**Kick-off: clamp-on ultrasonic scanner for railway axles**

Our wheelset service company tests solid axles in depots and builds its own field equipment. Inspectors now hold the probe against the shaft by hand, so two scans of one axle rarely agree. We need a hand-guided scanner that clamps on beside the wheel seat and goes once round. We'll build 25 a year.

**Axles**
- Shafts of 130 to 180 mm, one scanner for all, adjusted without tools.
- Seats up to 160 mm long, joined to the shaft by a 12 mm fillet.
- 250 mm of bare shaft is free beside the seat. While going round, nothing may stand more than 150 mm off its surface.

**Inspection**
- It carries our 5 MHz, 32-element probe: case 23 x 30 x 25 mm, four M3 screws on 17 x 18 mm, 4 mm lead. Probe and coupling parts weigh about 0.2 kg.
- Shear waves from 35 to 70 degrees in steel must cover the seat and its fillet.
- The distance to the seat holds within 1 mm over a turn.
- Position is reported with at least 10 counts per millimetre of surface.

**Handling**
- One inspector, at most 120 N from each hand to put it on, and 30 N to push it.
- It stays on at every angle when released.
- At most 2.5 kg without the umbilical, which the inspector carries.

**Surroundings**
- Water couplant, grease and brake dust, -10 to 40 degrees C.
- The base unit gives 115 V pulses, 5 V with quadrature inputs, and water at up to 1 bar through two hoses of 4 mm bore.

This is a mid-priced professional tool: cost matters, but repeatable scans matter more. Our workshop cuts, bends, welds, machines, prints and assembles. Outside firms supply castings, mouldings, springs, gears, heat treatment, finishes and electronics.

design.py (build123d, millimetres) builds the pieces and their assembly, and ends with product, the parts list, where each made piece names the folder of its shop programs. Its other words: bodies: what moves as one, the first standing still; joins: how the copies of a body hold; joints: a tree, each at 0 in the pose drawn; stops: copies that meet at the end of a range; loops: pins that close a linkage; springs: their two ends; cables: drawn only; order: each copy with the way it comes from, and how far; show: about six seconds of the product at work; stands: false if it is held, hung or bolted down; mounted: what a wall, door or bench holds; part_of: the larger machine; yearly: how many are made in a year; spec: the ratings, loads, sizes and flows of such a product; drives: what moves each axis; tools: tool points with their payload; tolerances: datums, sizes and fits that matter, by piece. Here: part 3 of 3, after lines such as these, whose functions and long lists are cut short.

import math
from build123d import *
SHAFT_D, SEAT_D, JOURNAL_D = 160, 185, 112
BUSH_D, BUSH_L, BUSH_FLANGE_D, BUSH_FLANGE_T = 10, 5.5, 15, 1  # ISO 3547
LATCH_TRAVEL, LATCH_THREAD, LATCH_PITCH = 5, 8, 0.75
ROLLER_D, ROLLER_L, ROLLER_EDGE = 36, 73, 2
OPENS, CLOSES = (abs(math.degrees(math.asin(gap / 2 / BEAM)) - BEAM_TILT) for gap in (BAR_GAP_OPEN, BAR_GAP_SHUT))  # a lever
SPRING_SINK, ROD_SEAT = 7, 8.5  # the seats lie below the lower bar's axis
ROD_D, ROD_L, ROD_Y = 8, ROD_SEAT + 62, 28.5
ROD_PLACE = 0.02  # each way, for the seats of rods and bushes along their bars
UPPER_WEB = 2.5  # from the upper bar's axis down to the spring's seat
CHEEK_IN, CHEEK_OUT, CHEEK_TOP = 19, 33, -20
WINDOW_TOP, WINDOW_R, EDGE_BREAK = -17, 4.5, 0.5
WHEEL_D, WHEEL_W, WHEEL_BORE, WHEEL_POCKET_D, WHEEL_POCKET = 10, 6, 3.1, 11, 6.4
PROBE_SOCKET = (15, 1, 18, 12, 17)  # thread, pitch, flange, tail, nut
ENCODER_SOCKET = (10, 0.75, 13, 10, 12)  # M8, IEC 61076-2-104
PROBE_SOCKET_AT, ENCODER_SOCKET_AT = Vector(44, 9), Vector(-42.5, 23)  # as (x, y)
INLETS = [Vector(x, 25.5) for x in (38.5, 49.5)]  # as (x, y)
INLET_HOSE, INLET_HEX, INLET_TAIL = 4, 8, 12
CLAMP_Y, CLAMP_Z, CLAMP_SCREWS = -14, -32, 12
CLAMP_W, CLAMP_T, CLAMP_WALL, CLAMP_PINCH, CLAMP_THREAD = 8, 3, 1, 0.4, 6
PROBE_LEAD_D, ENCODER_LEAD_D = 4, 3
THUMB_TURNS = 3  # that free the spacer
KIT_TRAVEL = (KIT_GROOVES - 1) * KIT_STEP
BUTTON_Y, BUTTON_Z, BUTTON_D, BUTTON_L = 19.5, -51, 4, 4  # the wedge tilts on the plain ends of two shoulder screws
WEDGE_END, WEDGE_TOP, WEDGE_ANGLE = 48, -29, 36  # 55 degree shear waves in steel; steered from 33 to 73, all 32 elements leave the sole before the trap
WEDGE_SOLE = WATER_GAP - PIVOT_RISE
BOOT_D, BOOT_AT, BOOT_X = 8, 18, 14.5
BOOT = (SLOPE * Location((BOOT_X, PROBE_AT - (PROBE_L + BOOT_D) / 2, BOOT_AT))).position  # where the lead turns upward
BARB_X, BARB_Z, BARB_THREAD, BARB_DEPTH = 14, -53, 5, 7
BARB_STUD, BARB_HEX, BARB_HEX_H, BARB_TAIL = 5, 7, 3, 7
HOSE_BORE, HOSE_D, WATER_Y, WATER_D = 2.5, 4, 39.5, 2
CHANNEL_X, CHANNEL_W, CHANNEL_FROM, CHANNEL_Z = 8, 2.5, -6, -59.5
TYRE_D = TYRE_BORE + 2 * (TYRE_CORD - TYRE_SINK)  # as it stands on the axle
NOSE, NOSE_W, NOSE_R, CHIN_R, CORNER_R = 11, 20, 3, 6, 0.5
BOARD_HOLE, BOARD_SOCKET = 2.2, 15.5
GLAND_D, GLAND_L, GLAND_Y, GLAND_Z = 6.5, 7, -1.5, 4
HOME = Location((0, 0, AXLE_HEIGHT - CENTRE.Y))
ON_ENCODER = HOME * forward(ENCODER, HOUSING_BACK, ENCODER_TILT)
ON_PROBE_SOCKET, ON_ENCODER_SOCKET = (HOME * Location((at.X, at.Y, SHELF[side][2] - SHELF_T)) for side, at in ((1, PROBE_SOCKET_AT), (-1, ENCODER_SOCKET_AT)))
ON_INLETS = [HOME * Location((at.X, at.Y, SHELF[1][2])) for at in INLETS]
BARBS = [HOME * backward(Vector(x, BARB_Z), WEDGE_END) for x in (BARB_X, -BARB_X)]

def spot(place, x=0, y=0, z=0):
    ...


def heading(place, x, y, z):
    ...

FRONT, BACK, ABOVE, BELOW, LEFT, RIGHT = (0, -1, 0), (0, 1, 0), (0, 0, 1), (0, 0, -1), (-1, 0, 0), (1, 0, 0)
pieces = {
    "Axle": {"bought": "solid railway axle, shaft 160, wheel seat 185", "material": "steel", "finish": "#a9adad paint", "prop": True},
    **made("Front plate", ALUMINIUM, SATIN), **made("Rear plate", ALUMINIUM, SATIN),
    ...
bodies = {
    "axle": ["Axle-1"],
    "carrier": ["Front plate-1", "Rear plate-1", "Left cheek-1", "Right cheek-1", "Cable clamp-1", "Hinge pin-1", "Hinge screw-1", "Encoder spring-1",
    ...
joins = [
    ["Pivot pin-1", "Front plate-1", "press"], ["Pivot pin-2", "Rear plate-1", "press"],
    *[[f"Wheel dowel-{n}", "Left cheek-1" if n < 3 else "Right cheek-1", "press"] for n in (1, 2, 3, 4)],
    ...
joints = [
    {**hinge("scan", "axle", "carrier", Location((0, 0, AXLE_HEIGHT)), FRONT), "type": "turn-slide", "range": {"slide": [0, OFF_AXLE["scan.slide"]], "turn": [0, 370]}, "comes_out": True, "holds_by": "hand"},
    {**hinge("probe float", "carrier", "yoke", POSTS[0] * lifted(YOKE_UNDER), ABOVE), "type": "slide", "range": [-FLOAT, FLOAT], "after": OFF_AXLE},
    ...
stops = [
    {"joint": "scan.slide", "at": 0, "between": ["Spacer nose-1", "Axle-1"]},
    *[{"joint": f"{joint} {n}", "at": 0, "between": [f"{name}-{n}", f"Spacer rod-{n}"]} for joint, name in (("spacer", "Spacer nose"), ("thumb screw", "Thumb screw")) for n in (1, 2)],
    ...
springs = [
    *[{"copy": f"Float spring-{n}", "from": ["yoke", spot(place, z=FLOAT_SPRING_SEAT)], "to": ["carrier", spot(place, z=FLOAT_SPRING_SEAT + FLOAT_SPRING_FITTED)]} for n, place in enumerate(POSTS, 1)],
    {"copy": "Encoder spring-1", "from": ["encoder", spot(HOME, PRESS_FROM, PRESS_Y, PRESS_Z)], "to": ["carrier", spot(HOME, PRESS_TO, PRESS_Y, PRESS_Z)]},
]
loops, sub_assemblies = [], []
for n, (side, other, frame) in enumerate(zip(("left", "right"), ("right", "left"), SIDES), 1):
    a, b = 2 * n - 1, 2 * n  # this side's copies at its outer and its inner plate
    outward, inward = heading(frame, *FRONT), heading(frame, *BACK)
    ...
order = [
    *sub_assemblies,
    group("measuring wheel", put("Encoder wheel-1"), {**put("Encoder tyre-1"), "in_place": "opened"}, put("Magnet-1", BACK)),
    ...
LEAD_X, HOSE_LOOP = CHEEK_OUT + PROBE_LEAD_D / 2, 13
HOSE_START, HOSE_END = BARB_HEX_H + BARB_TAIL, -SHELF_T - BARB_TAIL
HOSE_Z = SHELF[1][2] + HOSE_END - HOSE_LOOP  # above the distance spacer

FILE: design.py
cables = [
    {"d": PROBE_LEAD_D, "finish": "black rubber", "through": [
        ["probe", spot(HOME, BOOT.X, BOOT.Y, BOOT.Z + BOOT_D / 2), list(ABOVE)],
        ["probe", spot(HOME, BOOT.X - 2, BOOT.Y, CHEEK_TOP + 5), list(ABOVE)],
        ["carrier", spot(HOME, (BOOT.X + LEAD_X) / 2, (BOOT.Y + CLAMP_Y) / 2, CHEEK_TOP + 17), [LEAD_X - BOOT.X, CLAMP_Y - BOOT.Y, 0]],
        ["carrier", spot(HOME, LEAD_X + 2, CLAMP_Y, CHEEK_TOP + 5), list(BELOW)],
        ["carrier", spot(HOME, LEAD_X, CLAMP_Y, CLAMP_Z + CLAMP_W / 2), list(BELOW)],
        ["carrier", spot(HOME, LEAD_X, CLAMP_Y, CLAMP_Z - CLAMP_W / 2), list(BELOW)],
        ["carrier", spot(HOME, (LEAD_X + PROBE_SOCKET_AT.X) / 2, (CLAMP_Y + PROBE_SOCKET_AT.Y) / 2, CLAMP_Z - 17), [PROBE_SOCKET_AT.X - LEAD_X, PROBE_SOCKET_AT.Y - CLAMP_Y, 0]],
        ["carrier", spot(ON_PROBE_SOCKET, z=-PROBE_SOCKET[3]), list(ABOVE)]]},
    {"d": ENCODER_LEAD_D, "finish": "black rubber", "through": [  # four cores of 0.08 mm2 in one sheath: +5 V, ground, A and B
        ["encoder", spot(ON_ENCODER, BOARD_SOCKET - 3, GLAND_Y, GLAND_Z), heading(ON_ENCODER, *LEFT)],
        ["encoder", spot(ON_ENCODER, -NOSE - GLAND_L, GLAND_Y, GLAND_Z), heading(ON_ENCODER, *LEFT)],
        ["encoder", spot(ON_ENCODER, -NOSE - GLAND_L - 10, 6, -2), heading(ON_ENCODER, 0, 5, -4)],
        ["encoder", spot(ON_ENCODER, -NOSE - GLAND_L, 14, -8), heading(ON_ENCODER, *RIGHT)],
        ["carrier", spot(ON_ENCODER_SOCKET, -12, 1, -ENCODER_SOCKET[3] - 14), [2, 0, 1]],
        ["carrier", spot(ON_ENCODER_SOCKET, z=-ENCODER_SOCKET[3]), list(ABOVE)]]},
    *[{"d": HOSE_D, "finish": "clear", "through": [
        ["probe", spot(barb_at, z=HOSE_START), list(BACK)],
        ["carrier", spot(HOME, (x + inlet_xy.X) / 2, WEDGE_END + HOSE_START + loop, HOSE_Z + 2), list(RIGHT)],
        ["carrier", spot(HOME, inlet_xy.X, WEDGE_END + HOSE_START - 2, HOSE_Z), list(FRONT)],
        ["carrier", spot(HOME, inlet_xy.X, inlet_xy.Y + HOSE_LOOP, HOSE_Z), list(FRONT)],
        ["carrier", spot(inlet_at, z=HOSE_END), list(ABOVE)]]}
      for barb_at, x, inlet_at, inlet_xy, loop in zip(BARBS, (BARB_X, -BARB_X), ON_INLETS, INLETS, (HOSE_LOOP, 2 * HOSE_LOOP))],
]

LATCHES_OUT, LATCHES_IN = ({f"latch {k}": at for k in (1, 2, 3, 4)} for at in (LATCH_TRAVEL, 0))
SCREWS_OUT, SCREWS_IN = ({f"thumb screw {k}": 360 * turns for k in (1, 2)} for turns in (THUMB_TURNS, 0))
ROLLING = {"left roller": ROLLER_D, "right roller": ROLLER_D, "encoder wheel": TYRE_D, **{f"wheel {n}": WHEEL_D for n in (1, 2, 3, 4)}}

product = {
    "name": "Clamp-on ultrasonic scanner for solid railway axles",
    "yearly": 25,
    "pieces": pieces,
    "bodies": bodies,
    "joins": joins,
    "joints": joints,
    "stops": stops,
    "loops": loops,
    "springs": springs,
    "cables": cables,
    "order": order,
    "tolerances": {  # the rods' seats and their bushes have the same spacing
        "Lower bar": {"general": "ISO 2768-mK", "features": [{"at": [0, EDGE_BREAK - ROD_SEAT, z + way * ROD_D / 2], "place": ROD_PLACE} for z in (ROD_Y, -ROD_Y) for way in (1, -1)]},
        "Upper bar": {"general": "ISO 2768-mK", "features": [{"at": [0, UPPER_WEB, z], "d": BUSH_D, "size": "H7", "position": 2 * ROD_PLACE} for z in (ROD_Y, -ROD_Y)]},
    },
    "drives": [],  # every axis is moved by hand, by a spring or by the axle
    "tools": [{"on": "Wedge-1", "at": spot(HOME, 0, BUTTON_Y, WEDGE_SOLE), "payload_kg": 0.2}],
    "show": [
        {"move": {"left lever": OPENS, "right lever": OPENS, **LATCHES_OUT, **SCREWS_OUT}, "seconds": 0.7},
        {"move": {"left elbow": -40, "right elbow": -40, "scan.slide": KIT_TRAVEL, "spacer 1": KIT_TRAVEL, "spacer 2": KIT_TRAVEL}, "seconds": 0.8},
        {"move": {"left elbow": 0, "right elbow": 0}, "seconds": 0.6},
        {"move": {"left lever": 0, "right lever": 0, **LATCHES_IN, **SCREWS_IN}, "seconds": 0.7},
        {"move": {"scan.turn": 360, **{joint: -360 * SHAFT_D / d for joint, d in ROLLING.items()}}, "seconds": 4, "steady": True},
    ],
    "part_of": "mobile phased array tester for railway wheelsets",
    "stands": False,
    "mounted": ["Axle-1"],
    "spec": {
        "grams": 1850,
        "flows": [{"of": "water", "bar": 1, "bore": WATER_D, "in": start, "out": end} for start, end in (
            *[(spot(place, z=BARB_HEX_H + INLET_TAIL - 1), spot(place, z=HOSE_END + 1)) for place in ON_INLETS],
            *[(spot(place, z=HOSE_START - 1), spot(HOME, x, WATER_Y, CHANNEL_Z + 0.5)) for place, x in zip(BARBS, (BARB_X, -BARB_X))])],
    },
}
